Hello,

We sell vacuum components from a catalogue. Small packing shops that run a collaborative arm now ask us for a ready-made vacuum area gripper for cartons. We expect to sell 1,500 a year as a middle-priced product.

The suction face should be about 200 x 120 mm. It must lift 10 kg at up to 5 m/s² with at least twice the force needed. Carton tops bow by up to 5 mm, and the face may overhang a carton by 25 mm along any one edge. Cardboard dust is everywhere. Whatever wears on the face must be changed at the cell, with the tool still on the arm.

The arms have an ISO 9409-1-50-4-M6 flange. They lift 12 kg in all, centred up to 120 mm to the side of the wrist. The tool should weigh about 1.4 kg, and the wrist's mounting face should sit no more than 90 mm above the carton.

Only one 8 mm air tube, on a G1/8 fitting, and one cable may run along the arm. Air is dry, filtered to 5 µm, normally at 0.6 MPa and never above 0.7 MPa. Small compressors allow 300 L/min at 0.6 MPa. The cable has an 8-pin M8 plug and gives 24 V; please stay within 2.5 W. It will snag, so the connector must stand a 100 N sideways pull.

If power or air fails, the carton must not drop. Light cartons must come off promptly without being blown away, so the release needs adjusting on site. The robot needs a "held" signal, and the operator wants to read the vacuum at the tool.

We have our own machining, rubber and plastics moulding and press work, and regular suppliers for castings, extrusions, sheet metal, printed parts, electronics and finishing.

Regards,
Product management

---

## What the lift asks for

10 kg lifted at 5 m/s² pulls with 10 × (9.8 + 5) = 148 N. With the factor of two, the face must hold about 300 N, also when it overhangs a carton edge. Uncovered suction area leaks, so the face and the vacuum source have to be sized together.

## A face that tolerates bows and edges

| Choice | Alternative | Why the alternative loses |
|---|---|---|
| 24 bellows cups, lip 26.5 mm | Foam face 15 mm thick | A 5 mm bow crushes it by a third, and the arm must supply that force before the vacuum helps |
| | 6 cups of about 60 mm, in two rows | 25 mm of overhang on a long side opens a whole row, half the face |
| 0.8 mm orifice in each cup | Open 4 mm bore | One open cup would leak about 60 L/min, even through its filter screen |
| | A check valve in each cup | 24 moving parts in cardboard dust |
| Ejectors in the tool | Electric pump | 39 L/min of free air at -60 kPa takes at least 59 W; 2.5 W is allowed |
| Wrist beside the cups | Wrist over the middle | See below |

Each lip encloses π × 12.4² = 483 mm². Together the cups hold 24 × 483 mm² × 0.06 MPa = 695 N at -60 kPa. Overhang on a long side opens six cups. The other 18 hold 522 N, 3.5 times the 148 N.

The cups stand in four rows of six. The corner cups sit 5 mm further in than the other end cups. In line with them, their threaded collars would reach 12.2 mm from the corner's centre, where the vacuum chamber's wall has a 12 mm radius.

A cup has 8 mm of stroke. For the first part only its folds guide the lip, so it tilts to meet the carton. Near the end the filter's rim enters the upper waist and keeps the folds in line.

## Making the vacuum

An open cup leaks 0.5 mm² × 0.2 L/s per mm² × 0.8 = 4.8 L/min, so six leak 29 L/min. Two three-stage ejectors are estimated to draw 39 L/min at -60 kPa. Each nozzle has a 1.4 mm throat and uses about 122 L/min at 0.6 MPa, 244 L/min for both.

The ejectors lie side by side in one housing. Each stage draws through a slot under a curved rubber flap. When the air stops, all six flaps shut and keep the vacuum in.

Two pilot valves of 0.6 W do the switching. Supply air moves their spools: 0.5 MPa on a 6 mm piston gives 14 N. The supply valve is open without current, so a power cut leaves suction on. The release valve is closed without current. Release air passes a needle throttle under the lid; a lock nut holds its setting, and a pin stops it from being screwed out.

## Getting the wrist low

The wrist bolts go in from below. Over the middle of the tool, the ejector housing would block them. A second bolted plate of 13 mm would solve that but put the wrist face at 92 mm. Beside the cups, the bolts are free and the face is at 66 + 13 = 79 mm.

The price is an offset of 94 mm, or 148 N × 0.094 m = 13.9 N m at the wrist. A channel-shaped support bridges the ejector housing and carries the flange. With the carton centred between its legs, each leg sees 74 N of pull. The flange takes the bending. Its weakest section is beside its window, with two strips of 7 x 11 mm, rounded on the outside: 74 N × 48.5 mm / 273 mm³ = 13 MPa. With the weight 30 mm further out, the most that the grip rules below allow, the far leg sees 145 N and the strips 26 MPa, against a fatigue strength of about 95 MPa for 6061-T6. The twist from a long carton gripped near one end has still to be worked out.

The flange's outer edges are milled to a radius of 1.5 mm, as tumbling alone would leave them too sharp next to people. Its round end is centred 2 mm outside the wrist's axis. Centred on the axis, it would leave only 1 mm beside the bolts' counterbores, less than the radius needs. Only the 2 mm step in front of the lid is left to tumbling.

## A flat, tight chamber

The base is a 15 mm high tray with a 2.5 mm deck, closed from below by a 3 mm cup plate. At -75 kPa the air presses on the plate with up to 1.5 kN, so 14 posts in the chamber back it. The 2 mm sealing cord loops inside the screws of plate and covers, and none of them needs a seal.

## Pieces, materials and processes

| Piece | Material | Process and what it asks |
|---|---|---|
| Base | aluminium 6061-T6 | Milled from plate; no casting pores to leak |
| Cup plate | aluminium 5052-H32 | Punched; collars drawn up give 5.5 mm of thread in 3 mm sheet |
| Cups; flaps | FKM; NBR | Pressed in moulds |
| Cup adapters | aluminium 6061-T6 | Turned from hexagon bar, 36,000 a year |
| Filter screen; rim | stainless steel 304; PP | Stamped; moulded round the screen |
| Ejector housing, flange support | aluminium 6063-T6 | Extruded, sawn, machined; constant sections |
| Manifold, wrist flange | aluminium 6061-T6 | Milled from flat bar |
| Nozzles, throttle needle | brass C360 | Turned |
| Diffusers, exhaust cap | PBT-GF30 | Moulded; drafted bores and walls |
| Two end shells, lid, side panel | PC-ABS | Moulded; 2 mm shell and lid walls, 1° outer draft |
| Switch bracket | stainless steel 304 | Laser-cut and bent |
| Driver board | FR4 | Etched and soldered |

Valves, pressure switch, fittings, connector, silencers, seals and screws are bought.

## Air, leads and the display

Air enters the manifold from above and goes through the supply valve to both nozzles. The valve ports of 3.5 mm have 9.6 mm² each, against 3.1 mm² for the two throats. The exhaust passes porous silencers and leaves through the end of the cover.

The pressure switch shows the vacuum in the end face and sends two signals. A 4 mm tube joins it to the chamber, away from the ejector ports. The leads of connector and switch run through an eye in the front shell to the board, whose four sockets have 6, 4, 3 and 2 ways, so no two are alike.

## Assembly and service

1. Build the ejectors, manifold, valves and board into one unit.
2. Screw the unit to the base, then fit the support and the cup plate.
3. Fit the front shell and plug in its leads at the open end. Add the side panel, flange and rear shell.
4. Screw in the adapters, button on the cups and push in the filters.
5. Slide on the lid.

Cups and filters come off from below with the tool on the arm. The lid slides off by hand and bares the throttle and the flange's screws.

## Check against the brief

| Target | Verdict |
|---|---|
| Face about 200 x 120 mm | Met: 199.5 x 120.5 mm over the lips |
| 10 kg at 5 m/s², factor 2 | Met at -60 kPa if the carton's weight is centred under the covered cups: 4.7 covered, 3.5 with 25 mm overhang. Missed if a carton that overhangs on a long side is deeper than about 170 mm, or one that overhangs on a short side is longer than about 330 mm: its weight then hangs too far to one side for the factor of 2. On a long side, three rows of 174 N, at 76, 45 and 13 mm from the last lip's edge, hold 23 N m, twice 148 N × 79 mm. Larger cartons must be gripped over the middle of the measure that is too large, depth or length, which the robot's program has to ensure; a long carton only 100 mm deep, centred both ways, would open both outer rows, 12 cups |
| Vacuum with overhang | To be tested; 39 L/min is an estimate, and porous board leaks too, which leaves less vacuum in the cups, behind their orifices, than the switch reads |
| 5 mm bow | Met: 8 mm stroke |
| Dust | To be tested; the 0.5 mm screens are the only filter and pass fine dust |
| Face changed at the cell | To be tested; the cup's collar stretches from 6.4 to 11 mm |
| About 1.4 kg | Missed: about 1.55 kg, estimated. Question to the buyer: is this acceptable, as the arm's 12 kg is kept? |
| 12 kg in all, 120 mm off axis | Met with the carton centred: 11.6 kg, 94 mm. Missed if a carton deeper than about 130 mm is picked with 25 mm of overhang on the wrist's side, or one longer than about 320 mm with that overhang at one end; the grip over the middle must start from these sizes |
| Wrist face at most 90 mm up | Met: 79 mm |
| Wrist flange, G1/8, M8 | Met: four 6.6 mm holes on a 50 mm circle, 31.5 h7 spigot; G1/8 inlet; 8-pin M8 |
| 2.5 W | Not shown yet: the valves' 2 × 0.6 W and the switch's 24 V × 0.04 A make 2.16 W; the board's draw must be worked out and stay within the other 0.34 W |
| 300 L/min at 0.6 MPa | Met by calculation: 244 L/min |
| 0.7 MPa | Met by the ratings of valves, tube and fittings; manifold and housing are to be pressure-tested |
| Power failure | Met while air is supplied |
| Air failure | Missed for porous cartons; held only if the load is airtight and covers every cup. A tank with check valve and pressure switch at the arm's foot must feed the ejectors until the robot has set the carton down; its size has to be worked out from 4.1 L/s of free air. A torn tube can still drop such cartons, and so can a power cut that stops both compressor and robot for longer than the tank lasts, so a fence must keep people away |
| Adjustable release | Provided; the blow-off is to be tested |
| Signal and reading | Met: two switched outputs and a display, 0 to -101 kPa |
| 100 N on the connector | To be tested; the roof is thickened there |
| Middle price | Not costed; to be done before release |

One trade-off remains. Overhang at a corner, along two edges at once, opens nine cups and exceeds the estimated suction. 
The instructions set the robot's rules. It grips with overhang along one edge at most, by no more than 25 mm, and, in the other direction, over the carton's middle. It grips a carton deeper than 130 mm over the middle of its depth, and one longer than 320 mm over the middle of its length. It lifts only on the "held" signal, set at -60 kPa. The brief allows overhang on larger cartons too, so the buyer has still to say whether these size limits will do.

Still missing from the model that follows:

- Needed before release: the air tank and fence, the sums for the flange's twist and the board's draw, the costing, the tests named above, and the answer on the size limits.
- Not holding it up: the answer on weight.

design.py (build123d, millimetres) builds the pieces and their assembly, and ends with product, the parts list, where each made piece names the folder of its shop programs. Its other words: bodies: what moves as one, the first standing still; joins: how the copies of a body hold; joints: a tree, each at 0 in the pose drawn; after: joints that move first; holds_by: the pair that keeps a setting, or hand, or load; stops: copies that meet at the end of a range; springs: their two ends; cables: drawn only; order: each copy with the way it comes from, and how far; show: about six seconds of the product at work; stands: false if it is held, hung or bolted down; mounted: what a wall, door or bench holds; comes_out: pulls right out; part_of: the larger machine; limbs: a latch, tab or flap that bends as part of its piece; carries: the load of its use; yearly: how many are made in a year; spec: the ratings, loads, sizes and flows of such a product; drives: what moves each axis; tools: tool points with their payload. Part 1 of 3:

FILE: design.py
"""Vacuum area gripper for a collaborative arm: 200 x 120, 24 bellows cups, two three-stage ejectors, offset wrist flange."""

import functools
import math

from build123d import *


UP = (Align.CENTER, Align.CENTER, Align.MIN)
DOWN = (Align.CENTER, Align.CENTER, Align.MAX)


def both(*spots):
    """Each spot and its mirror images about the X and Y axes."""
    return sorted({(sx * x, sy * y) for x, y in spots for sx in (-1, 1) for sy in (-1, 1)})


def ring_of(count, radius):
    return [(radius * math.cos(2 * math.pi * k / count), radius * math.sin(2 * math.pi * k / count)) for k in range(count)]


# Threads: major diameter, pitch, tap drill
M2, M3, M5 = (2, 0.4, 1.6), (3, 0.5, 2.5), (5, 0.8, 4.2)
M5_FINE, M8_FINE = (5, 0.5, 4.5), (8, 1, 7)
G18 = (9.73, 0.907, 8.8)  # G1/8, ISO 228
CLEAR_M3, CLEAR_M5, CLEAR_M6 = 3.4, 5.5, 6.6
SPOT_M3, SPOT_M5, SPOT_M6 = 6, 9, 11  # counterbores
SINK_M3, SUNK_HEAD = 6.9, 6.72  # countersink and head, ISO 10642
RUN_OUT = 2  # pitches that a blind hole is drilled past its thread
DRILL_POINT = 140
DOWEL_D, DOWEL_L, DOWEL_PILOT = 4, 10, 3.8  # ISO 2338
DOWEL_TIGHT, DOWEL_SUNK = 3.98, 6  # the hole in the piece that holds the dowel
DOWEL_FREE, DOWEL_ROOM = 4.03, 4.5  # and in the piece that it locates
REAM_LEAD = 0.6  # the pilot hole goes so far past the reamer
EDGE = 0.5  # chamfers and lead-ins

# Outline and levels
LENGTH, WIDTH, CORNER = 200, 120, 18
PLATE_Z, PLATE_T = 20, 3
PLATE_COLLAR_D, PLATE_COLLAR_H = M8_FINE[0] + PLATE_T, 2.5  # drawn up into the chamber and tapped, one for each cup
BASE_Z, BASE_H = PLATE_Z + PLATE_T, 15
DECK_Z = BASE_Z + BASE_H
REBATE_H, REBATE_W = 2, 2.3  # the covers' skirts stand in it
SEAM_Z = DECK_Z - REBATE_H

# Cups: the middle pair of each end stands further out than the corner cups
CUP_COLUMNS, CUP_ROWS = (15, 47), (16, 47)
CUP_END_X, CUP_CORNER_X = 86.5, 81.5
CUPS = both(*[(x, y) for x in CUP_COLUMNS for y in CUP_ROWS], (CUP_END_X, CUP_ROWS[0]), (CUP_CORNER_X, CUP_ROWS[1]))
CUP_H, CUP_STROKE = 17, 8  # the stroke ends as the folds close on each other
LIP_R, LIP_T, LIP_LAND = 13.25, 0.7, 0.85
FOLD_R, FOLD_ROUND, FOLD_Z = 13.7, 1.2, (5.7, 12.1)  # FOLD_R: where the two cones of a fold would meet
WAIST_R, WAIST_Z = (9.8, 9.4), (2.9, 8.9)
CUP_WALL, CUP_WALL_ACROSS = 0.9, 1.6  # square to the cone, and along the radius
THROAT_R, THROAT_Z = 8.2, (1.9, 4)
COLLAR_R, COLLAR_H, COLLAR_ROOT = 6.5, 2.4, 1.4
CUP_STRETCH = 0.6  # of the collar on the adapter's neck
FILTER_D, FILTER_BORE, FILTER_Z = 16, 13.6, (2, 6)  # the filter's rim has 0.6 a side in the free upper waist, which narrows as the folds close
FILTER_DRAFT, FILTER_LEAD, FILTER_ROOT_R = 1, 0.3, 0.2
FILTER_FLANGE_D, FILTER_FLANGE_Z, FILTER_GATE_FLAT = 18, (2.5, 3.4), 8.5  # it sits in a groove of the cup's throat
FILTER_VENTS, FILTER_VENT_W, FILTER_VENT_H = 4, 2, 1.5  # notches that let air in and out of the closed folds
SCREEN_D, SCREEN_T, SCREEN_Z = 15, 0.3, 2.8
SCREEN_HOLE, SCREEN_PITCH, SCREEN_RINGS = 0.5, 1.8, (1, 2, 3)  # finer than the orifice
SCREEN_HOLES = [spot for n in SCREEN_RINGS for spot in ring_of(6 * n, SCREEN_PITCH * n)]
WASHER_BORE, WASHER_D, WASHER_T = 7.4, 13, 0.5  # captive behind the adapter's thread
ADAPTER_Z = PLATE_Z - WASHER_T
ADAPTER_AF, ADAPTER_HEX_H, ADAPTER_STUD = 13, ADAPTER_Z - CUP_H, WASHER_T + PLATE_T + PLATE_COLLAR_H
ADAPTER_RELIEF_D, ADAPTER_RELIEF_L = 6.6, 1.5
ADAPTER_NECK_D, ADAPTER_BARB_D, ADAPTER_BARB_LAND, ADAPTER_TIP_D = 7, 11, 0.3, 7  # the barb backs most of the cup's collar, so that the lip lets go of an overload first
ADAPTER_BARB_L = 2  # its tip stays 1.5 clear of the screen when the folds are closed
ADAPTER_BORE, ADAPTER_BORE_L, ORIFICE = 4, 10.5, 0.8  # the orifice limits the leak of an uncovered cup

# Base and vacuum chamber
DECK_T = 2.5
CORD_D, CORD_INSET, GROOVE_W, GROOVE_H = 2, 3.2, 2.7, 1.5
CORD_LOOP_R, CORD_BEND_R, CORD_TO_CHAMBER = 6, 6.8, 2.8  # the cord loops inside every screw
SIDE_SCREW_Y, PAIR_X, PAIR_PITCH = 55.5, 64.25, 7.5  # near each corner a plate screw and a cover screw share a gap between the cups
MIDDLE_SCREWS = both((31, SIDE_SCREW_Y), (95.5, 30))
PLATE_SCREWS = MIDDLE_SCREWS + both((PAIR_X + PAIR_PITCH / 2, SIDE_SCREW_Y))
COVER_SCREWS, COVER_SCREW_SUNK = both((PAIR_X - PAIR_PITCH / 2, SIDE_SCREW_Y)), 4  # their heads pass the plate and bear in the base
M3_DEEP, M5_DEEP = 9, 10  # blind threads
POST_D, POST_M5_D = 7.5, 9.5
PLAIN_POSTS = both((66, 0))
PEG_D, PEG_H, PEG_HOLE, PEG_HOLE_H = 4, 1.5, 4.3, 2  # two half-sheared pegs locate the cup plate in these posts
SENSE_AT, SENSE_BOSS_D, SENSE_BOSS_Z = (-32, 35.5), 8.5, 6  # pressure tap, away from the ejector ports and just outside the front shell
RELEASE_HOLE = 3

# Ejector housing
HOUSING_L, HOUSING_W, HOUSING_H = 98, 49, 22
AXIS_H, EJECTOR_Y, BORE_D = 11, 11, 14
PORT_L, PORT_W = 13, 6  # one suction port a stage, in the deck
INTAKE_L, INTAKE_W = 10, 3  # each stage draws through one slot along the bore, whose rim is the flap's seat
HOUSING_SCREWS, HOUSING_DOWELS = both((33, 21)), both((20, 0))
END_SCREW_Y, END_SCREW_UP, END_THREAD = 21.5, 6.5, 8.5
CAP_SCREWS = both((END_SCREW_Y, END_SCREW_UP))  # across and up from the middle of the end face
MANIFOLD_SCREWS = [(END_SCREW_Y, -END_SCREW_UP), (-END_SCREW_Y, END_SCREW_UP)]
SEAL_L, SEAL_W, SEAL_R = 91, 33.6, 5  # middle line of the O-ring in the deck, round all ports
SEAL_CORD, SEAL_GROOVE_W, SEAL_GROOVE_H = 1.5, 2, 1.1  # between two faced surfaces: squeezed 0.27 to 0.53 at the limits of cord and groove

# Release throttle: it stands between the housing's bores, under the lid
RELEASE_AT, RELEASE_Z, RELEASE_D = (-28.5, 0), 5, 2.5  # the needle's axis; height and bore of the passage from the manifold
NEEDLE_THREAD, NEEDLE_FLOOR, NEEDLE_SEAT_D = 8, 2.5, 2
NEEDLE_RELIEF = 11  # the tap drill goes on past the stop pin's hole, so that the O-ring passes it unsqueezed
NEEDLE_TIP_Z, NEEDLE_TURNS = 1.5, 2  # set half way: so many turns to shut, and as many to full flow
NEEDLE_L, NEEDLE_SCREW_L = 25.5, 11.5
NEEDLE_BORE, NEEDLE_SHANK_D, NEEDLE_STEM_D, NEEDLE_TIP_D = 4, 3.9, 2.5, 1
NEEDLE_CONE_L, NEEDLE_STEM_L = 3, 5.3
NEEDLE_RING, NEEDLE_RING_Z, NEEDLE_ROOT_D, NEEDLE_GROOVE = (2.3, 1), 7, 2.4, 1.5
NEEDLE_NECK = (9, 13.3)  # the stop pin's flank lies in it, so that the needle can't be screwed out
NEEDLE_SLOT_W, NEEDLE_SLOT_H = 1, 1.2
LOCK_NUT_AF, LOCK_NUT_H = 8, 2.5
PIN_D, PIN_L, PIN_HOLE, PIN_Y, PIN_Z = 2, 22, 2.1, 2.25, 12.5  # ISO 2338; it runs past the needle, beside its axis
PIN_HOLE_L = PIN_L + 1  # takes the longest pin of the standard; the manifold keeps it in
PIN_END = (PIN_HOLE_L - PIN_L - HOUSING_L) / 2

# Nozzle and diffuser; lengths along the air's way, from the middle of the housing
FIT = 0.06  # off the diameter of what slides into a bore
RING_BORE, RING_CORD, RING_ROOT, RING_GROOVE = 11.5, 1.5, 11.5, 2  # the rings are fitted with silicone grease
NOZZLE_COLLAR_D, NOZZLE_COLLAR_H, NOZZLE_BODY_L = 16, 3, 6
NOZZLE_CONE_D, NOZZLE_TIP_D, NOZZLE_L = 7, 3.6, 14
# A Laval nozzle: 122 L/min at 0.6 MPa, and a jet of 4 mm2 at -60 kPa. That leaves 5 mm2 of the mixing throat for 19 L/min of suction.
NOZZLE_INLET, NOZZLE_THROAT, NOZZLE_THROAT_L, NOZZLE_EXIT = 4, 1.4, 0.8, 2.2
NOZZLE_INLET_ANGLE, NOZZLE_EXIT_ANGLE = 60, 20  # of the two cones, included
DIFFUSER_START, DIFFUSER_END = -33, 57
FLANGE_X, DISC_T, DISC_DRAFT = (-25, 9, 43), 4, 0.15  # the three sealing flanges
DISC_D = 13.8
TUBE_D = (7, 7.4, 8.4, 9)  # snout; tube at the first flange and at the second; behind the second window; before the third flange
STAGE_1, STAGE_2, STAGE_3 = (3.4, 4.1), (4.6, 5), (5.6, 5.8, 7)  # bores at throat and outlet: each stage widens, and the last flares
MOUTH_D, MOUTH_L, THROAT_END, FLARE_X = 5, 1.5, -26, 34
WINDOW_X, WINDOW_L, WINDOW_H = (-15.5, 18.5), 4, 5.2
BULGE_D, BULGE_L = 9, 6
TAIL_D, TAIL_GROOVE_D, TAIL_GROOVE = 10.6, 8.8, (50.5, 55)  # fingers or a forked lever draw the diffuser out by this groove
KEY_COLLAR_D, KEY_COLLAR_T, KEY_W, KEY_OUT = 16.4, 2, 3, 9.4
KEY_SEAT_D, KEY_SLOT_W, KEY_SLOT_OUT = 16.6, 3.2, 11.5
LUG_T, LUG_W, LUG_SEAT, CLEAT_T, CLEAT_OUT = 2, 6, 4.2, 1.2, 5.3
FLAP_L, FLAP_T, FLAP_W, FLAP_ROOT, FLAP_SWING, FLAP_PORT = 15, 0.9, 9, 3.5, 6, 9
# Each stage has a flap: its root, and the way that it points. The first keeps the vacuum on an airtight load when the air fails.
FLAP_ROOTS = [(x + way * DISC_T / 2, way) for x, way in ((FLANGE_X[0], -1), (FLANGE_X[0], 1), (FLANGE_X[1], 1))]
PORT_X = [x + way * FLAP_PORT for x, way in FLAP_ROOTS]
PORTS = [(x, s * EJECTOR_Y) for x in PORT_X for s in (-1, 1)]

# Silencer and exhaust cap; the cap ducts the air to 1 mm from the rear shell's vents
SLEEVE_BORE, SLEEVE_D, SLEEVE_L = 10.8, 13.5, 26
BLOCK_T, BLOCK_W = 20, 13.5
CAP_WALL, CAP_IN_R, CAP_DRAFT = 1.6, 7.2, 0.5
CAP_PLATE_T, CAP_PLATE_W, CAP_PLATE_H = 2.5, 52, 20.4  # 0.8 clear of the deck
CAP_L = SLEEVE_L + BLOCK_T + CAP_WALL
GRILLE_W, GRILLE_L, GRILLE_PITCH, GRILLE_N = 2.6, 9, 5, 7

# Valve manifold, with its origin on the deck under the air inlet
INLET_X = -63
VALVE_FACE, NOZZLE_FACE = -10, -HOUSING_L / 2 - INLET_X
MANIFOLD_LIFT = 0.5  # it hangs on the housing, clear of the deck, and all its seals lie in the faces that its screws clamp
INLET_BOSS_W, INLET_H, INLET_THREAD = 14, 30, 8
RISER_D, RISER_END = 5, 4.25
VALVE_LOW, VALVE_PITCH, VALVE_PORT_D, VALVE_PORT_PITCH = 6, 10.5, 3.5, 12
VALVE_LEVELS = (VALVE_LOW + VALVE_PITCH, VALVE_LOW)  # supply above, release below and turned round
VALVE_SCREW_AT, VALVE_THREAD = (-10, 19), 5
GALLERY_X, GALLERY_Z, GALLERY_L, PLUG_THREAD = 6.5, 14.25, HOUSING_W / 2 + EJECTOR_Y + 1.5, 6
RELEASE_X, RELEASE_L = 5.5, HOUSING_W / 2 + 1  # the cross passage from the release valve to the middle
FEED_D, FEED_END, NOZZLE_SEAT_D, NOZZLE_SEAT_H = 4, 5, 16.1, 3.1
FACE_RING, FACE_RING_SEAT = (6, 1.5), (9, 1.05)  # bore and cord; diameter and depth of the seat
PORT_RING, PORT_RING_SEAT = (4, 1), (6, 0.75)
MANIFOLD_SCREW_SUNK = 6
STANDOFF_X, STANDOFF_Z, STANDOFF_THREAD = (-6, 8), 12, 7
STANDOFF_L, STANDOFF_STUD, STANDOFF_AF = 18, 6, 5.5

# Solenoid valve, 10 mm wide, with its origin at the pressure port
VALVE_W, VALVE_H, VALVE_BODY, VALVE_COIL = 10, 16, (-14, 23), 24
SPOOL_H, SPOOL_STROKE, SPOOL_STEM, SPOOL_DISC, SPOOL_WAIST = 9, 2, 3, 6, 2
VALVE_SEAT_X, VALVE_SEAT_D, VALVE_ROOM_D = 3, 4, 7

# Wrist flange: ISO 9409-1-50-4-M6
WRIST_Y, WRIST_Z = -94, 66
TONGUE_W, TONGUE_T, TONGUE_STEP, TONGUE_STEP_Y = 63, 13, 2, 23
FLANGE_EDGE_R, FLANGE_END_OUT = 1.5, 2  # the round end is centred so far outside the wrist's axis, to leave room for the radius beside the counterbores
WRIST_PCD, SPIGOT_D, SPIGOT_H = 50, 31.48, 2.5  # the spigot is 31.5 h7
RECESS_D, RECESS_H = 25, 6  # in the spigot, with a flat floor
WRIST_BOLT_SUNK = 6.5
WRIST_DOWEL, WRIST_SLOT_L, WRIST_SLOT_H = 6, 7.5, 7
SHANK_W, SHANK_TAPER, SHANK_END, SHANK_R = 44, (-54, -38), 38, 6  # under the lid
LIGHT_W, LIGHT_L, LIGHT_R = 30, 46, 6  # window in the shank
FLANGE_SCREW_SUNK = 5.5

# Flange support
SUPPORT_L, LEG_Y, LEG_T, WEB_T, SUPPORT_R = 44, 31.5, 11, 3, 2
SUPPORT_H = WRIST_Z - DECK_Z
SUPPORT_SCREWS, SUPPORT_DOWELS = both((16, LEG_Y)), both((0, LEG_Y))
FLANGE_SCREWS, FLANGE_DOWELS = [(x, s * LEG_Y) for x in (-7, 7) for s in (-1, 1)], both((0, LEG_Y))
SUPPORT_SCREW_SUNK, FLANGE_THREAD = 6, 12

# Covers; heights from the seam with the base
COVER_H, CROWN_R, COVER_EDGE_R, COVER_DRAFT = 46, 800, 3, 1
WALL, RIB_DRAFT = 2, 0.5
SEAM_X, SEAM_GAP = 35, 0.15
RIM_W, RAIL_Z, TRACK_Z, TRACK_DEEP, TRACK_END = 4, 40, (41.4, 43), 2.2, -54  # the lid's track
TRACK_FLARE, NOSE_L, NOSE_IN, NOSE_DOWN = 1, 5, 1.5, 0.3  # lead-ins of the track's mouth and of the lid's tongues
PANEL_TRACK, PANEL_RIM_Y = (-57.4, -55.8), -54.6
TONGUE_ROOT = 33
BOSS_D, INSERT_D, INSERT_L, BOSS_TOP, BOSS_CORE = 7.4, 4, 5, 42.4, 41.2
FITTING_HOLE = 17.6
SOCKET_AT, SOCKET_PAD_D, SOCKET_PAD_Z, SOCKET_HOLE = (INLET_X, -26.5), 17, (40.2, 44.4), 10.2
SOCKET_FLAT = 4.4  # from the axis to the flat that clocks the receptacle
KEEPER_AT, KEEPER_W, KEEPER_H, KEEPER_EYE, KEEPER_SLIT = (-30, 34.5), 9.5, 4.5, 5.5, 1  # an eye for the leads: y and z; its tab's width and drop
SOCKET_PATCH_D, SOCKET_PATCH_T = 32, 2.6  # a thicker roof, against a tug on the cable
FIELD_X, FIELD_L, FIELD_W, MARK_DEEP = -82, 7.5, 19, 0.4  # sunk field over the display
LAMP_X, LAMP_Z, LAMP_D, LAMP_HEAD, LAMP_L = -73, (18.5, 7.5), 3.2, 4, 13
LAMP_HOLE = 3.1
VENT_W, VENT_H, VENT_Z = 3.2, 14, REBATE_H + AXIS_H  # in line with the slots of the exhaust cap
LID_LIP_Z, LID_CORNER = 41.3, (0.8, 3)  # its leading corners are eased, across and along
GRIP_L, GRIP_W, GRIP_H, GRIP_PITCH, GRIP_N = 33, 2, 0.7, 5.2, 5
ARROW_W, ARROW_Y = 10, (40, 51)
# Each tongue is slit into a bridge of 3.3 N/mm, whose bump springs sideways into a notch in the track: a thumb on the ribs doesn't seat it.
DETENT_Y, DETENT_LAND, DETENT_CATCH, DETENT_FLANK = 40, 1, 0.7, 25
BRIDGE_L, BRIDGE_SLIT = 32, 0.9
PANEL_H, PANEL_BACK_Y = 29.7, -57.9
PANEL_SLOTS, PANEL_SLOT_H, PANEL_SLOT_Y = ((-26, 14), (0, 34), (26, 14)), 2, -59  # notches in its foot: middle and length; height; floor
LABEL_L, LABEL_H, LABEL_Z, LABEL_T = 36, 18, 13.5, 0.2

# Pressure switch and its bracket
SWITCH_W, SWITCH_H, SWITCH_Z, SWITCH_X = 42, 10, 31, -99
SWITCH_L, SWITCH_EAR, SWITCH_NOSE, SWITCH_PLAY = 23, 1.2, 1.6, 0.2
LENS_W, LENS_H, LENS_Y = 18.5, 7.6, -1.5
BUTTON_D, SET_BUTTON_Y, STEP_BUTTONS = 3.4, -13.5, ((14.5, -0.8, 3.4), (10, 1.6, 2))
SWITCH_PORT_Y, SWITCH_LEAD_Y, BARB_D, BARB_L = 16, -18.2, 3, 6
SWITCH_RIB_Y, SWITCH_RIB_L, SWITCH_RIB_T = 14, 19, 1.3
BRACKET_SCREWS = [(-92.5, -26), (-92.5, 26)]  # their heads lie beyond the valves
BRACKET_BOSS_D, BRACKET_PILOT, BRACKET_PILOT_L, BRACKET_BOSS_TOP = 5.8, 2.4, 12, 40.4
BRACKET_T, BRACKET_W, BRACKET_L, BRACKET_HOLE = 1, 8, 60, 3.6  # the wide holes let it be set against the switch
TAB_W, TAB_H, BEND_R = 12, 6, 1

# Board, with its origin between the standoffs
BOARD_X, BOARD_Y, BOARD_T, BOARD_R, BOARD_HOLE = (-24, 26), (-10.5, 18.5), 1.6, 2, 3.2
BOARD_AT = (INLET_X + sum(STANDOFF_X) / 2, -HOUSING_W / 2 - STANDOFF_L, DECK_Z + STANDOFF_Z)
BOARD_HOLES = [(x - sum(STANDOFF_X) / 2, 0) for x in STANDOFF_X]
BOARD_LAMPS = [(LAMP_X - BOARD_AT[0], SEAM_Z + z - BOARD_AT[2]) for z in LAMP_Z]
# Ways, the edge that the mouth looks out of, and the place along it. No two sockets are alike; those at +X lie in the front shell's open end.
HEADERS = {"Tool": (6, 1, 10), "Switch": (4, 1, -4), "Supply": (2, -1, 9), "Release": (3, -1, -1)}
PH_PITCH, PH_ENDS, PH_DEEP, PH_HIGH, PH_WALL = 2, 3.9, 7.6, 4.8, 0.6  # JST PH, side entry
PH_PINS, PH_POCKET, PH_GRIP, PH_KEY = 6.25, 4.85, 2, 1.2  # pins and floor behind the mouth; what stands out of the plug; width of its key
PH_TIGHT = 0.04

# Air and electrical connections
FITTING_D, FITTING_STUD, FITTING_HEX, FITTING_HEX_H, FITTING_H = 17, 6, 14, 4, 15
FITTING_RING_H, FITTING_NECK_D, FITTING_BUTTON_D, FITTING_BUTTON = 3, 12, 14.4, (4.6, 6.4)
FITTING_STEP_D, FITTING_STEP_H = 15.6, 1.6
FITTING_SLEEVE = 5
PLUG_HEX, PLUG_HEX_H, PLUG_STUD = 7, 3, 4  # M5 air plug and barb, ISO 16030
AIR_TUBE_D, AIR_TUBE_BORE, AIR_TUBE_L, AIR_TUBE_SEAT = 8, 5, 78, 4
SOCKET_NUT_D, SOCKET_NUT_RIM, SOCKET_NUT_AF, SOCKET_NUT_H = 15.5, 1.6, 11.5, 3
SOCKET_THREAD, SOCKET_STUD = (8, 1), 6  # M8 x 1, IEC 61076-2-104
SOCKET_PANEL_THREAD, SOCKET_PANEL = (10, 0.75), SOCKET_PAD_Z[1] - SOCKET_PAD_Z[0]
SOCKET_HEX, SOCKET_HEX_H, SOCKET_TAIL_D, SOCKET_TAIL = 13, 2.5, 9, 6  # under the roof
PLUG_NUT_D, PLUG_NUT_H, PLUG_D, PLUG_AXIS_H = 9.6, 10, 9.4, 17
PLUG_ARM_L, PLUG_ARM_D, PLUG_RELIEF_L, PLUG_RELIEF_D = 13, 8.4, 9, 6.8
PLUG_GRIP_L, PLUG_GRIP_H, PLUG_GRIP_DEEP = 7, 2.6, 0.4  # a sunk field in each flank
PLUG_NECK_D, PLUG_COLLAR_D, PLUG_COLLAR_H = 5.5, 6.8, 1  # the coupling nut draws this collar onto the receptacle
LEAD_D, LEAD_L = 5, 135


# Features that several pieces share; each works at the current locations, into the face that looks along +Z

def sink(d, depth):
    Cylinder(d / 2, depth, align=DOWN, mode=Mode.SUBTRACT)


def lead_in(d, size=EDGE):
    Cone(d / 2, d / 2 + size, size, align=DOWN, mode=Mode.SUBTRACT)


def point_length(d):
    return d / 2 / math.tan(math.radians(DRILL_POINT / 2))


def drilled(d, depth):
    sink(d, depth)
    with Locations((0, 0, -depth)):
        Cone(0, d / 2, point_length(d), align=DOWN, mode=Mode.SUBTRACT)


def tapped(thread, depth):
    d, pitch, core = thread
    drilled(core, depth + RUN_OUT * pitch)
    sink(d, depth)


def reamed(d, depth):
    drilled(DOWEL_PILOT, depth + REAM_LEAD)
    sink(d, depth)
    lead_in(d, 0.3)


def turned(*outline):
    """The half section of a round piece, as (radius, height) corners."""
    with BuildSketch(Plane.XZ) as section:
        Polygon(*outline, align=None)
    return section.sketch


def underside(z=0):
    """Looks down, with Y turned round."""
    return Plane((0, 0, z), x_dir=(1, 0, 0), z_dir=(0, 0, -1))


def flipped(spots):
    return [(x, -y) for x, y in spots]


def flatted(d, flat):
    """A circle with a flat on its -X side, so far from its middle."""
    with BuildSketch() as outline:
        Circle(d / 2)
        with Locations((-flat, 0)):
            Rectangle(d, d, align=(Align.MAX, Align.CENTER), mode=Mode.SUBTRACT)
    return outline.sketch


def footprint(inset=0):
    with BuildSketch() as outline:
        RectangleRounded(LENGTH - 2 * inset, WIDTH - 2 * inset, CORNER - inset)
    return outline.sketch


# Base, cup plate and cups

@functools.cache
def cord_line():
    """The area inside the middle line of the sealing cord."""
    with BuildSketch() as area:
        add(footprint(CORD_INSET))
        rounds = area.vertices()
        with Locations(*MIDDLE_SCREWS):
            Circle(CORD_LOOP_R, mode=Mode.SUBTRACT)
        with Locations(*both((PAIR_X, SIDE_SCREW_Y))):
            SlotCenterToCenter(PAIR_PITCH, 2 * CORD_LOOP_R, mode=Mode.SUBTRACT)
        on_side = lambda v: abs(abs(v.X) - LENGTH / 2 + CORD_INSET) < 1e-3 or abs(abs(v.Y) - WIDTH / 2 + CORD_INSET) < 1e-3
        fillet([v for v in area.vertices() if on_side(v) and min(v.distance_to(r) for r in rounds) > 0.1], CORD_BEND_R)
    return area.sketch


def beside_cord(distance):
    with BuildSketch() as area:
        add(cord_line())
        offset(amount=distance)
    return area.sketch


def seal_line(distance=0):
    """The area inside the housing's O-ring, out to so far from its middle line."""
    with BuildSketch() as area:
        RectangleRounded(SEAL_L + 2 * distance, SEAL_W + 2 * distance, SEAL_R + distance)
    return area.sketch


POSTS = [(SENSE_AT, SENSE_BOSS_D), *[(spot, POST_M5_D) for spot in SUPPORT_SCREWS],
         *[(spot, POST_D) for spot in (*HOUSING_SCREWS, *HOUSING_DOWELS, *SUPPORT_DOWELS, *PLAIN_POSTS)]]


def chamber():
    with BuildSketch() as area:
        add(beside_cord(-CORD_TO_CHAMBER))
        for spot, d in POSTS:
            with Locations(spot):
                Circle(d / 2, mode=Mode.SUBTRACT)
    return area.sketch


def make_base():
    with BuildPart() as base:
        extrude(footprint(), BASE_H - REBATE_H)
        extrude(footprint(REBATE_W), BASE_H)
        chamfer(base.edges().group_by(Axis.Z)[0] + base.edges().group_by(Axis.Z)[-1], EDGE)
        extrude(chamber(), BASE_H - DECK_T, dir=(0, 0, 1), mode=Mode.SUBTRACT)
        extrude(beside_cord(GROOVE_W / 2) - beside_cord(-GROOVE_W / 2), GROOVE_H, dir=(0, 0, 1), mode=Mode.SUBTRACT)
        with Locations(underside()):
            with Locations(*PLATE_SCREWS):
                tapped(M3, M3_DEEP)
            with Locations(*COVER_SCREWS):
                sink(CLEAR_M3, BASE_H)
                sink(SPOT_M3, COVER_SCREW_SUNK)
            with Locations(*PLAIN_POSTS):
                drilled(PEG_HOLE, PEG_HOLE_H)
                lead_in(PEG_HOLE)
            with Locations(*flipped([SENSE_AT])):
                sink(SENSE_BOSS_D + 1, SENSE_BOSS_Z)
        extrude(Pos(0, 0, BASE_H) * (seal_line(SEAL_GROOVE_W / 2) - seal_line(-SEAL_GROOVE_W / 2)), SEAL_GROOVE_H, dir=(0, 0, -1), mode=Mode.SUBTRACT)
        with BuildSketch(Plane.XY.offset(BASE_H)):
            with Locations(*PORTS):
                SlotOverall(PORT_L, PORT_W)
        extrude(amount=-DECK_T, mode=Mode.SUBTRACT)
        with Locations((0, 0, BASE_H)):
            with Locations(RELEASE_AT):
                sink(RELEASE_HOLE, DECK_T)
            with Locations(SENSE_AT):
                sink(M5[0], BASE_H)
            with Locations(*HOUSING_SCREWS):
                tapped(M3, M3_DEEP)
            with Locations(*SUPPORT_SCREWS):
                tapped(M5, M5_DEEP)
            with Locations(*HOUSING_DOWELS, *SUPPORT_DOWELS):
                reamed(DOWEL_TIGHT, DOWEL_SUNK)
    return base.part


def make_cup_plate():
    with BuildPart() as plate:
        extrude(footprint(), PLATE_T)
        with Locations(*CUPS):
            Cylinder(PLATE_COLLAR_D / 2, PLATE_T + PLATE_COLLAR_H, align=UP)
        with Locations(*PLAIN_POSTS):
            Cylinder(PEG_D / 2, PLATE_T + PEG_H, align=UP)
        with Locations(underside()):
            with Locations(*PLAIN_POSTS):
                sink(PEG_D, PEG_H)
            with Locations(*CUPS):
                sink(M8_FINE[0], PLATE_T + PLATE_COLLAR_H)
            with Locations(*PLATE_SCREWS):
                CounterSinkHole(CLEAR_M3 / 2, SINK_M3 / 2, PLATE_T, 90)
            with Locations(*COVER_SCREWS):
                sink(SPOT_M3, PLATE_T)
    return plate.part


def make_cup():
    """2.5 folds, moulded at their free length; a groove in the throat holds the filter."""
    fold_in, groove_r, collar_z = FOLD_R - CUP_WALL_ACROSS, FILTER_FLANGE_D / 2, CUP_H - COLLAR_H
    bore_r = (ADAPTER_NECK_D - CUP_STRETCH) / 2
    outside = [(LIP_R, 0), (LIP_R, LIP_T), (WAIST_R[0], WAIST_Z[0]), (FOLD_R, FOLD_Z[0]), (WAIST_R[1], WAIST_Z[1]), (FOLD_R, FOLD_Z[1]),
               (COLLAR_R, CUP_H - COLLAR_ROOT), (COLLAR_R, CUP_H)]
    inside = [(bore_r + EDGE, CUP_H), (bore_r, CUP_H - EDGE), (bore_r, collar_z), (COLLAR_R, collar_z), (fold_in, FOLD_Z[1]), (WAIST_R[1] - CUP_WALL_ACROSS, WAIST_Z[1]), (fold_in, FOLD_Z[0]),
              (WAIST_R[0], THROAT_Z[1]), (THROAT_R, THROAT_Z[1]), (THROAT_R, FILTER_FLANGE_Z[1]), (groove_r, FILTER_FLANGE_Z[1]), (groove_r, FILTER_FLANGE_Z[0]),
              (THROAT_R, FILTER_FLANGE_Z[0]), (THROAT_R, THROAT_Z[0]), (LIP_R - LIP_LAND, 0)]
    with BuildPart() as cup:
        with BuildSketch(Plane.XZ) as section:
            Polygon(*outside, *inside, align=None)
            for corners, radius in (((outside[3], outside[5], inside[5]), FOLD_ROUND), ((outside[2], outside[4], inside[4], inside[6]), FOLD_ROUND - CUP_WALL)):
                fillet([section.vertices().sort_by_distance(corner)[0] for corner in corners], radius)
        revolve(axis=Axis.Z)
    return cup.part


ADAPTER_NECK_END = -ADAPTER_HEX_H - COLLAR_H
ADAPTER_END = ADAPTER_NECK_END - ADAPTER_BARB_L


def make_cup_adapter():
    """The shoulder that presses the sealing washer lies on z = 0."""
    stud_r, relief_r = M8_FINE[0] / 2, ADAPTER_RELIEF_D / 2
    with BuildPart() as adapter:
        with BuildSketch():
            RegularPolygon(ADAPTER_AF / 2, 6, major_radius=False)
        extrude(amount=-ADAPTER_HEX_H)
        revolve(turned((0, ADAPTER_END), (ADAPTER_TIP_D / 2, ADAPTER_END), (ADAPTER_BARB_D / 2, ADAPTER_NECK_END - ADAPTER_BARB_LAND), (ADAPTER_BARB_D / 2, ADAPTER_NECK_END),
                       (ADAPTER_NECK_D / 2, ADAPTER_NECK_END), (ADAPTER_NECK_D / 2, 0), (relief_r, 0), (relief_r, ADAPTER_RELIEF_L), (stud_r, ADAPTER_RELIEF_L),
                       (stud_r, ADAPTER_STUD - EDGE), (stud_r - EDGE, ADAPTER_STUD), (0, ADAPTER_STUD)), Axis.Z)
        with Locations((0, 0, ADAPTER_STUD)):
            drilled(ADAPTER_BORE, ADAPTER_BORE_L)
            sink(ORIFICE, ADAPTER_STUD - ADAPTER_END)
    return adapter.part


def make_screen():
    with BuildPart() as screen:
        with BuildSketch():
            Circle(SCREEN_D / 2)
            with Locations(*SCREEN_HOLES):
                Circle(SCREEN_HOLE / 2, mode=Mode.SUBTRACT)
        extrude(amount=SCREEN_T)
    return screen.part


def make_filter_rim():
    """Moulded round the screen's edge. It holds the throat open; as the folds close it runs into the upper waist, keeps them in line, and ends in the cup's conical roof."""
    (foot, top), (low, high), rim_r, bore_r, flange_r = FILTER_Z, FILTER_FLANGE_Z, FILTER_D / 2, FILTER_BORE / 2, FILTER_FLANGE_D / 2
    lean = (top - high) * math.tan(math.radians(FILTER_DRAFT))
    with BuildPart() as rim:
        with BuildSketch(Plane.XZ) as section:
            Polygon((bore_r, foot), (rim_r, foot), (rim_r, low), (flange_r, low), (flange_r, high), (rim_r, high), (rim_r - lean, top - FILTER_LEAD),
                    (rim_r - lean - FILTER_LEAD, top), (bore_r + lean, top), (bore_r, high), align=None)
            fillet([section.vertices().sort_by_distance((rim_r, z))[0] for z in FILTER_FLANGE_Z], FILTER_ROOT_R)
        revolve(axis=Axis.Z)
        with Locations((0, 0, top)):
            with PolarLocations(rim_r, FILTER_VENTS):
                Box(rim_r, FILTER_VENT_W, FILTER_VENT_H, align=DOWN, mode=Mode.SUBTRACT)
        with Locations((FILTER_GATE_FLAT, 0, low)):
            Box(flange_r, flange_r, high - low, align=(Align.MIN, Align.CENTER, Align.MIN), mode=Mode.SUBTRACT)
        with Locations((0, 0, SCREEN_Z + SCREEN_T)):
            sink(SCREEN_D, SCREEN_T)
    return rim.part


# Ejectors

def end_face(x, way, z=AXIS_H):
    """Looks along way * X, with its Y upward."""
    return Plane((x, 0, z), x_dir=(0, way, 0), z_dir=(way, 0, 0))


BORES = [(-EJECTOR_Y, 0), (EJECTOR_Y, 0)]
NEEDLE_REACH = HOUSING_L / 2 + RELEASE_AT[0]  # from the nozzle end


def make_ejector_housing():
    with BuildPart() as housing:
        Box(HOUSING_L, HOUSING_W, HOUSING_H, align=UP)
        with Locations((0, 0, HOUSING_H)):
            with Locations(*HOUSING_SCREWS):
                sink(CLEAR_M3, HOUSING_H)
            with Locations(RELEASE_AT):
                drilled(M5_FINE[2], NEEDLE_RELIEF)
                sink(M5_FINE[0], NEEDLE_THREAD)
                sink(NEEDLE_BORE, HOUSING_H - NEEDLE_FLOOR)
                sink(NEEDLE_SEAT_D, HOUSING_H)
        with Locations(end_face(HOUSING_L / 2, 1)):
            with Locations(*BORES):
                sink(BORE_D, HOUSING_L)
                sink(KEY_SEAT_D, KEY_COLLAR_T)
                with Locations((0, 0, -KEY_COLLAR_T)):
                    lead_in(BORE_D)
                with Locations((0, KEY_SLOT_OUT / 2)):  # the key stands upward, so that the flaps lie on the ports
                    Box(KEY_SLOT_W, KEY_SLOT_OUT, KEY_COLLAR_T, align=DOWN, mode=Mode.SUBTRACT)
            with Locations(*CAP_SCREWS):
                tapped(M3, END_THREAD)
        with Locations(end_face(-HOUSING_L / 2, -1)):
            with Locations(*BORES):
                lead_in(BORE_D)
            with Locations(*[(-y, z) for y, z in MANIFOLD_SCREWS]):
                tapped(M3, END_THREAD)
            with Locations((0, RELEASE_Z - AXIS_H)):
                drilled(RELEASE_D, NEEDLE_REACH)
            with Locations((-PIN_Y, PIN_Z - AXIS_H)):
                drilled(PIN_HOLE, PIN_HOLE_L)
        with BuildSketch():
            with Locations(*PORTS):
                SlotOverall(INTAKE_L, INTAKE_W)
        extrude(amount=AXIS_H, mode=Mode.SUBTRACT)
        with Locations(underside()):
            with Locations(*HOUSING_DOWELS):
                reamed(DOWEL_FREE, DOWEL_ROOM)
    return housing.part


def cone_length(d, angle):
    """From the point of a cone with that included angle to where it is d across."""
    return d / 2 / math.tan(math.radians(angle / 2))


THROAT_OUT = NOZZLE_L - cone_length(NOZZLE_EXIT - NOZZLE_THROAT, NOZZLE_EXIT_ANGLE)
THROAT_IN = THROAT_OUT - NOZZLE_THROAT_L
INLET_END = THROAT_IN - cone_length(NOZZLE_INLET - NOZZLE_THROAT, NOZZLE_INLET_ANGLE)


def make_nozzle():
    """Blows along +Z; its collar bears on the housing at z = 0."""
    collar_r, body_r, ring_z = NOZZLE_COLLAR_D / 2, (BORE_D - FIT) / 2, NOZZLE_BODY_L / 2
    with BuildPart() as nozzle:
        revolve(turned((0, -NOZZLE_COLLAR_H), (collar_r - EDGE, -NOZZLE_COLLAR_H), (collar_r, EDGE - NOZZLE_COLLAR_H), (collar_r, 0), (body_r, 0),
                       (body_r, NOZZLE_BODY_L - EDGE), (body_r - EDGE, NOZZLE_BODY_L), (NOZZLE_CONE_D / 2, NOZZLE_BODY_L), (NOZZLE_TIP_D / 2, NOZZLE_L), (0, NOZZLE_L)), Axis.Z)
        with BuildSketch(Plane.XY.offset(ring_z - RING_GROOVE / 2)):
            Circle(collar_r)
            Circle(RING_ROOT / 2, mode=Mode.SUBTRACT)
        extrude(amount=RING_GROOVE, mode=Mode.SUBTRACT)
        revolve(turned((0, -NOZZLE_COLLAR_H), (NOZZLE_INLET / 2, -NOZZLE_COLLAR_H), (NOZZLE_INLET / 2, INLET_END), (NOZZLE_THROAT / 2, THROAT_IN),
                       (NOZZLE_THROAT / 2, THROAT_OUT), (NOZZLE_EXIT / 2, NOZZLE_L), (0, NOZZLE_L)), Axis.Z, mode=Mode.SUBTRACT)
    return nozzle.part


def along_x(*outline):
    """The half section of a round piece about X, as (x, radius) corners."""
    with BuildSketch() as section:
        Polygon(*outline, align=None)
    return section.sketch


def diffuser_bores():
    """Mouth and mixing throat, cored from the inlet; the first stage's cone and the later stages, cored from the outlet."""
    throat = STAGE_1[0] / 2
    first = along_x((DIFFUSER_START, 0), (DIFFUSER_START, MOUTH_D / 2), (DIFFUSER_START + MOUTH_L, throat + DISC_DRAFT / 3), (THROAT_END, throat), (THROAT_END, 0))
    later = along_x((THROAT_END, 0), (THROAT_END, throat), (WINDOW_X[0] - WINDOW_L / 4, STAGE_1[1] / 2), (WINDOW_X[0], STAGE_2[0] / 2), (WINDOW_X[1], STAGE_2[1] / 2),
                    (WINDOW_X[1] + WINDOW_L / 4, STAGE_3[0] / 2), (FLARE_X, STAGE_3[1] / 2), (DIFFUSER_END, STAGE_3[2] / 2), (DIFFUSER_END, 0))
    return first, later


def make_diffuser():
    """Three stages in one piece. Each later stage draws through a pair of side windows."""
    def flange(x, before, after):
        half, groove, rim, root = DISC_T / 2, RING_GROOVE / 2, DISC_D / 2, RING_ROOT / 2
        return [(x - half - DISC_DRAFT, before / 2), (x - half, rim), (x - groove, rim), (x - groove + DISC_DRAFT / 3, root), (x + groove - DISC_DRAFT / 3, root),
                (x + groove, rim), (x + half, rim), (x + half + DISC_DRAFT, after / 2)]

    def bulge(x, after):
        return [(x + BULGE_L / 2, BULGE_D / 2), (x + BULGE_L / 2 + 1, after / 2)]

    end, collar_r = HOUSING_L / 2, KEY_COLLAR_D / 2
    outline = [(DIFFUSER_START, 0), (DIFFUSER_START, TUBE_D[0] / 2), *flange(FLANGE_X[0], TUBE_D[1], 2 * LUG_SEAT), *bulge(WINDOW_X[0], TUBE_D[1]),
               *flange(FLANGE_X[1], TUBE_D[1], 2 * LUG_SEAT), *bulge(WINDOW_X[1], TUBE_D[2]), *flange(FLANGE_X[2], TUBE_D[3], RING_ROOT),
               (end - KEY_COLLAR_T - DISC_DRAFT, RING_ROOT / 2), (end - KEY_COLLAR_T + DISC_DRAFT / 3, collar_r), (end - DISC_DRAFT, collar_r), (end, TAIL_D / 2),
               (TAIL_GROOVE[0], TAIL_D / 2), (TAIL_GROOVE[0] + EDGE, TAIL_GROOVE_D / 2), (TAIL_GROOVE[1], TAIL_GROOVE_D / 2), (TAIL_GROOVE[1] + DISC_DRAFT / 3, TAIL_D / 2),
               (DIFFUSER_END - EDGE, TAIL_D / 2), (DIFFUSER_END, TAIL_D / 2 - EDGE), (DIFFUSER_END, 0)]
    with BuildPart() as diffuser:
        revolve(along_x(*outline), Axis.X)
        with BuildSketch(Plane.XZ):
            with Locations((end - KEY_COLLAR_T / 2, (KEY_OUT + RING_ROOT / 2) / 2)):
                Rectangle(KEY_COLLAR_T - 2 * DISC_DRAFT, KEY_OUT - RING_ROOT / 2)
        extrude(amount=KEY_W / 2, both=True)
        with BuildSketch(Plane.XZ):  # a flap's lug sits on a flat between a flange and a cleat
            for x, way in FLAP_ROOTS:
                with Locations((x + way * LUG_T / 2, -LUG_SEAT)):
                    Rectangle(LUG_T + 2 * EDGE, LUG_SEAT / 2, align=(Align.CENTER, Align.MIN))
                with Locations((x + way * (DISC_DRAFT + LUG_T + CLEAT_T / 2), -CLEAT_OUT)):
                    Rectangle(CLEAT_T, CLEAT_OUT * 2 / 3, align=(Align.CENTER, Align.MIN))
        extrude(amount=LUG_W / 2 - EDGE, both=True)
        with BuildSketch(Plane.XZ):
            with Locations(*[(x, 0) for x in WINDOW_X]):
                RectangleRounded(WINDOW_L, WINDOW_H, 1)
        extrude(amount=BULGE_D, both=True, taper=-1, mode=Mode.SUBTRACT)
        for bore in diffuser_bores():
            revolve(bore, Axis.X, mode=Mode.SUBTRACT)
    return diffuser.part


def make_check_flap():
    """Curved to the housing's bore, whose axis is X; the lug is at x = 0."""
    with BuildPart() as flap:
        with BuildSketch(Plane.YZ.offset(DISC_DRAFT)):
            Circle(BORE_D / 2)
            Circle(BORE_D / 2 - FLAP_T, mode=Mode.SUBTRACT)
            Rectangle(FLAP_W, BORE_D, align=(Align.CENTER, Align.MAX), mode=Mode.INTERSECT)
        extrude(amount=FLAP_L)
        with BuildSketch(Plane.YZ.offset(DISC_DRAFT)):
            Circle((BORE_D - FLAP_T) / 2)
            with Locations((0, -LUG_SEAT)):
                Rectangle(LUG_W, BORE_D, align=(Align.CENTER, Align.MAX), mode=Mode.INTERSECT)
        extrude(amount=LUG_T)
    return flap.part


def stadium(radius):
    with BuildSketch() as outline:
        SlotCenterToCenter(2 * EJECTOR_Y, 2 * radius)
    return outline.sketch


def make_exhaust_cap():
    """Clamps the diffusers' collars, holds the silencers and ends in the grille."""
    with BuildPart() as cap:
        with BuildSketch():
            RectangleRounded(CAP_PLATE_W, CAP_PLATE_H, 2)
        extrude(amount=CAP_PLATE_T)
        extrude(stadium(CAP_IN_R + CAP_WALL), CAP_L, taper=CAP_DRAFT)
        fillet(cap.edges().group_by(Axis.Z)[-1], 1)
        extrude(stadium(CAP_IN_R), CAP_L - CAP_WALL, taper=CAP_DRAFT, mode=Mode.SUBTRACT)
        with BuildSketch(Plane.XY.offset(CAP_L)):
            with GridLocations(GRILLE_PITCH, 0, GRILLE_N, 1):
                SlotOverall(GRILLE_L, GRILLE_W, rotation=90)
        extrude(amount=-CAP_WALL, mode=Mode.SUBTRACT)
        with Locations((0, 0, CAP_PLATE_T)):
            with Locations(*CAP_SCREWS):
                sink(CLEAR_M3, CAP_PLATE_T)
    return cap.part


# Valve manifold and throttle

VALVE_PORTS = [(0, VALVE_LEVELS[0]), (0, VALVE_LEVELS[1]), (VALVE_PORT_PITCH, VALVE_LEVELS[0]), (-VALVE_PORT_PITCH, VALVE_LEVELS[1])]  # y and z
VALVE_PORT_ENDS = [0, 0, GALLERY_X + 1.5, RELEASE_X + 1]  # the x at which each meets its passage
VALVE_SCREWS = [(way * y, z) for way, z in zip((1, -1), VALVE_LEVELS) for y in VALVE_SCREW_AT]


def make_valve_manifold():
    """Also the ejectors' inlet cap. Air: inlet, riser, supply valve, gallery, nozzles; and riser, release valve, cross passage, housing."""
    length = NOZZLE_FACE - VALVE_FACE
    with BuildPart() as manifold:
        with Locations((VALVE_FACE + length / 2, 0, MANIFOLD_LIFT)):
            Box(length, HOUSING_W, HOUSING_H - MANIFOLD_LIFT, align=UP)
            Box(length, INLET_BOSS_W, INLET_H - MANIFOLD_LIFT, align=UP)
        with Locations((0, 0, INLET_H)):
            tapped(G18, INLET_THREAD)
            drilled(RISER_D, INLET_H - RISER_END)
        with Locations(end_face(VALVE_FACE, -1, 0)):
            for (y, z), x in zip(VALVE_PORTS, VALVE_PORT_ENDS):
                with Locations((-y, z)):
                    drilled(VALVE_PORT_D, x - VALVE_FACE)
            with Locations(*[(-y, z) for y, z in VALVE_SCREWS]):
                tapped(M2, VALVE_THREAD)
            with Locations(*[(-y, AXIS_H + z) for y, z in MANIFOLD_SCREWS]):
                sink(CLEAR_M3, length)
        with BuildSketch(Plane.YZ.offset(VALVE_FACE)):  # corner notches for the screws' heads
            with Locations(*[(y + math.copysign(SPOT_M3, y), AXIS_H + z + math.copysign(SPOT_M3, z)) for y, z in MANIFOLD_SCREWS]):
                RectangleRounded(3 * SPOT_M3, 3 * SPOT_M3, SPOT_M3 / 2)
        extrude(amount=MANIFOLD_SCREW_SUNK, mode=Mode.SUBTRACT)
        with Locations(end_face(NOZZLE_FACE, 1)):
            with Locations(*BORES):
                sink(NOZZLE_SEAT_D, NOZZLE_SEAT_H)
                lead_in(NOZZLE_SEAT_D, 0.3)
                sink(FACE_RING_SEAT[0], NOZZLE_SEAT_H + FACE_RING_SEAT[1])
                drilled(FEED_D, NOZZLE_FACE - FEED_END)
            with Locations((0, RELEASE_Z - AXIS_H)):
                sink(*PORT_RING_SEAT)
                drilled(RELEASE_D, NOZZLE_FACE - RELEASE_X)
        with Locations(Plane((GALLERY_X, HOUSING_W / 2, GALLERY_Z), z_dir=(0, 1, 0))):
            drilled(M5[2], GALLERY_L)
            sink(M5[0], PLUG_THREAD)
        with Locations(Plane((RELEASE_X, -HOUSING_W / 2, RELEASE_Z), z_dir=(0, -1, 0))):
            tapped(M5, PLUG_THREAD)
            drilled(RELEASE_D, RELEASE_L)
        with Locations(*[Plane((x, -HOUSING_W / 2, STANDOFF_Z), z_dir=(0, -1, 0)) for x in STANDOFF_X]):
            tapped(M3, STANDOFF_THREAD)
    return manifold.part


NEEDLE_GROOVES = [(NEEDLE_RING_Z - NEEDLE_GROOVE / 2, NEEDLE_RING_Z + NEEDLE_GROOVE / 2), NEEDLE_NECK]


def make_throttle_needle():
    """Sets the release flow; its tip is at z = 0."""
    stem_r, shank_r, screw_r, screw_z = NEEDLE_STEM_D / 2, NEEDLE_SHANK_D / 2, M5_FINE[0] / 2, NEEDLE_L - NEEDLE_SCREW_L
    with BuildPart() as needle:
        revolve(turned((0, 0), (NEEDLE_TIP_D / 2, 0), (stem_r, NEEDLE_CONE_L), (stem_r, NEEDLE_STEM_L), (shank_r - 0.3, NEEDLE_STEM_L), (shank_r, NEEDLE_STEM_L + 0.3),
                       (shank_r, screw_z - screw_r + shank_r), (screw_r, screw_z), (screw_r, NEEDLE_L - 0.3), (screw_r - 0.3, NEEDLE_L), (0, NEEDLE_L)), Axis.Z)
        for low, high in NEEDLE_GROOVES:
            with BuildSketch(Plane.XY.offset(low)):
                Circle(screw_r)
                Circle(NEEDLE_ROOT_D / 2, mode=Mode.SUBTRACT)
            extrude(amount=high - low, mode=Mode.SUBTRACT)
        with Locations((0, 0, NEEDLE_L)):
            Box(4 * screw_r, NEEDLE_SLOT_W, NEEDLE_SLOT_H, align=DOWN, mode=Mode.SUBTRACT)
    return needle.part

# Wrist flange and its support

def flange_outline():
    """About the wrist's axis."""
    wide, narrow = TONGUE_W / 2, SHANK_W / 2
    side = [(wide, -FLANGE_END_OUT), (wide, SHANK_TAPER[0] - WRIST_Y), (narrow, SHANK_TAPER[1] - WRIST_Y), (narrow, SHANK_END - WRIST_Y)]
    with BuildSketch() as outline:
        Polygon(*side, *[(-x, y) for x, y in reversed(side)], align=None)
        fillet([v for v in outline.vertices() if v.Y > 0], SHANK_R)
        with Locations((0, -FLANGE_END_OUT)):
            Circle(wide)
    return outline.sketch


def on_flange(spots):
    return [(x, y - WRIST_Y) for x, y in spots]


WRIST_BOLTS = both((WRIST_PCD / 2 * math.cos(math.radians(45)),) * 2)
SHANK_T = TONGUE_T - TONGUE_STEP


def flange_slab(thickness, cut):
    """With its outer edges rounded, and cut away on one side of the step."""
    with BuildPart() as slab:
        extrude(flange_outline(), thickness, dir=(0, 0, 1))
        fillet(slab.edges().group_by(Axis.Z)[0] + slab.edges().group_by(Axis.Z)[-1], FLANGE_EDGE_R)
        with Locations((0, TONGUE_STEP_Y, 0)):
            Box(LENGTH, LENGTH, 4 * TONGUE_T, align=(Align.CENTER, cut, Align.CENTER), mode=Mode.SUBTRACT)
    return slab.part


def make_wrist_flange():
    with BuildPart() as flange:
        add(flange_slab(TONGUE_T, Align.MIN))
        add(flange_slab(SHANK_T, Align.MAX))
        Cylinder(SPIGOT_D / 2, TONGUE_T + SPIGOT_H, align=UP)
        chamfer(flange.edges().group_by(Axis.Z)[-1], EDGE)
        with Locations((0, 0, TONGUE_T + SPIGOT_H)):
            sink(RECESS_D, RECESS_H)
            lead_in(RECESS_D)
        with BuildSketch(Plane.XY.offset(TONGUE_T)):
            with Locations((0, -WRIST_PCD / 2)):
                SlotOverall(WRIST_SLOT_L, WRIST_DOWEL, rotation=90)
        extrude(amount=-WRIST_SLOT_H, mode=Mode.SUBTRACT)
        with BuildSketch():
            with Locations((0, -WRIST_Y)):
                RectangleRounded(LIGHT_W, LIGHT_L, LIGHT_R)
        extrude(amount=TONGUE_T, mode=Mode.SUBTRACT)
        with Locations(underside()):
            with Locations(*WRIST_BOLTS):
                sink(CLEAR_M6, TONGUE_T)
                sink(SPOT_M6, WRIST_BOLT_SUNK)
            with Locations(*flipped(on_flange(FLANGE_DOWELS))):
                reamed(DOWEL_FREE, DOWEL_ROOM)
        with Locations((0, 0, SHANK_T)):
            with Locations(*on_flange(FLANGE_SCREWS)):
                sink(CLEAR_M5, SHANK_T)
                sink(SPOT_M5, FLANGE_SCREW_SUNK)
    return flange.part


def support_section():
    """Across the bridge: y and z."""
    with BuildSketch() as section:
        Rectangle(2 * LEG_Y + LEG_T, SUPPORT_H, align=(Align.CENTER, Align.MIN))
        Rectangle(2 * LEG_Y - LEG_T, SUPPORT_H - WEB_T, align=(Align.CENTER, Align.MIN), mode=Mode.SUBTRACT)
        fillet(section.vertices().group_by(Axis.Y)[1], SUPPORT_R)
    return section.sketch


def make_flange_support():
    """Bridges the ejector housing and takes the load from the base to the flange."""
    with BuildPart() as support:
        extrude(Plane.YZ * support_section(), SUPPORT_L / 2, both=True)
        with Locations((0, 0, SUPPORT_H)):
            with Locations(*SUPPORT_SCREWS):
                sink(CLEAR_M5, SUPPORT_H)
                sink(SPOT_M5, SUPPORT_SCREW_SUNK)
            with Locations(*FLANGE_SCREWS):
                tapped(M5, FLANGE_THREAD)
            with Locations(*FLANGE_DOWELS):
                reamed(DOWEL_TIGHT, DOWEL_SUNK)
        with Locations(underside()):
            with Locations(*SUPPORT_DOWELS):
                reamed(DOWEL_FREE, DOWEL_ROOM)
    return support.part


# Covers

def crown(inset):
    """All that lies under the crowned top, moved in by inset."""
    with BuildPart() as drum:
        with Locations((0, 0, COVER_H - CROWN_R)):
            Cylinder(CROWN_R - inset, 2 * WIDTH, rotation=(90, 0, 0))
    return drum.part


@functools.cache
def skin(inset=0):
    """The outer shape of all four covers, or the room that lies inset inside it."""
    with BuildPart() as shape:
        extrude(footprint(inset), COVER_H + 1, taper=COVER_DRAFT)
        add(crown(inset), mode=Mode.INTERSECT)
        fillet(shape.faces().sort_by(Axis.Z)[-1].edges(), COVER_EDGE_R - inset)
    return shape.part


def wall_at(size, z):
    """How far the drafted outer face is from the middle, at the height z."""
    return size / 2 - z * math.tan(math.radians(COVER_DRAFT))


def block(x, y, z, mode=Mode.ADD):
    with Locations((sum(x) / 2, sum(y) / 2, sum(z) / 2)):
        Box(abs(x[1] - x[0]), abs(y[1] - y[0]), abs(z[1] - z[0]), mode=mode)


def detent(way, play=0):
    """The bump on the lid's tongue, from above; with play, the notch that takes it."""
    root, tip = SEAM_X + TRACK_DEEP - 2 * SEAM_GAP, SEAM_X + TRACK_DEEP + DETENT_CATCH + play
    land = DETENT_LAND / 2
    foot = land + (tip - root) / math.tan(math.radians(DETENT_FLANK))
    with BuildSketch() as outline:
        Polygon(*[(way * x, DETENT_Y + way * y) for x, y in ((root, -foot), (tip, -land), (tip, land), (root, foot))], align=None)
    return outline.sketch


def shell_tracks(way):
    """The grooves in a shell's open end, for the lid and the side panel."""
    x = (way * (SEAM_X - 1), way * (SEAM_X + TRACK_DEEP))
    with BuildPart() as tracks:
        block(x, (TRACK_END, WIDTH), TRACK_Z)
        with BuildSketch(Plane.YZ.offset(x[0])):
            Polygon((WIDTH / 2 - NOSE_L, TRACK_Z[0]), (WIDTH / 2 + NOSE_L, TRACK_Z[0] - 2 * TRACK_FLARE), (WIDTH / 2 + NOSE_L, TRACK_Z[0]), align=None)
        extrude(amount=x[1] - x[0])
        extrude(Pos(0, 0, TRACK_Z[0]) * detent(way, SEAM_GAP / 2), TRACK_Z[1] - TRACK_Z[0], dir=(0, 0, 1))
        block(x, PANEL_TRACK, (REBATE_H, PANEL_H + 0.3))
    return tracks.part


def end_shell(way):
    """What the two end shells share; way is the side of X on which it lies."""
    screws = [(x, y) for x, y in COVER_SCREWS if x * way > 0]
    lift = REBATE_H + 0.2
    with BuildPart() as shell:
        add(skin())
        add(skin(WALL), mode=Mode.SUBTRACT)
        with BuildPart(mode=Mode.PRIVATE) as inside:
            block((way * (SEAM_X - 1), way * (SEAM_X + RIM_W)), (-WIDTH / 2, WIDTH / 2), (RAIL_Z, COVER_H))
            with BuildSketch(Plane.XY.offset(lift)):
                with Locations((way * (SEAM_X + RIM_W - 0.4), PANEL_RIM_Y)):
                    Rectangle(2 * RIM_W, 2 * RIM_W, align=(Align.MAX if way > 0 else Align.MIN, Align.MAX))
            extrude(amount=BOSS_TOP - lift, taper=-RIB_DRAFT)
            with BuildSketch(Plane.XY.offset(REBATE_H)):
                with Locations(*screws):
                    Circle(BOSS_D / 2)
            extrude(amount=BOSS_TOP - REBATE_H, taper=-RIB_DRAFT)
            add(skin(WALL / 2), mode=Mode.INTERSECT)
        add(inside.part)
        with BuildSketch(Plane.XY.offset(REBATE_H)):
            with Locations(*screws):
                Circle(INSERT_D / 2)
        extrude(amount=BOSS_CORE - REBATE_H, taper=RIB_DRAFT, mode=Mode.SUBTRACT)
        block((way * SEAM_X, -way * LENGTH), (-WIDTH, WIDTH), (-1, 2 * COVER_H), Mode.SUBTRACT)
        add(shell_tracks(way), mode=Mode.SUBTRACT)
    return shell.part


def display_window():
    with BuildPart() as window:
        with BuildSketch(Plane.YZ.offset(-wall_at(LENGTH, SWITCH_Z) + WALL + 0.2)):
            with Locations((0, SWITCH_Z)):
                RectangleRounded(SWITCH_W + 2 * SWITCH_PLAY, SWITCH_H + 2 * SWITCH_PLAY, 0.8)
        extrude(amount=-CORNER)
    return window.part
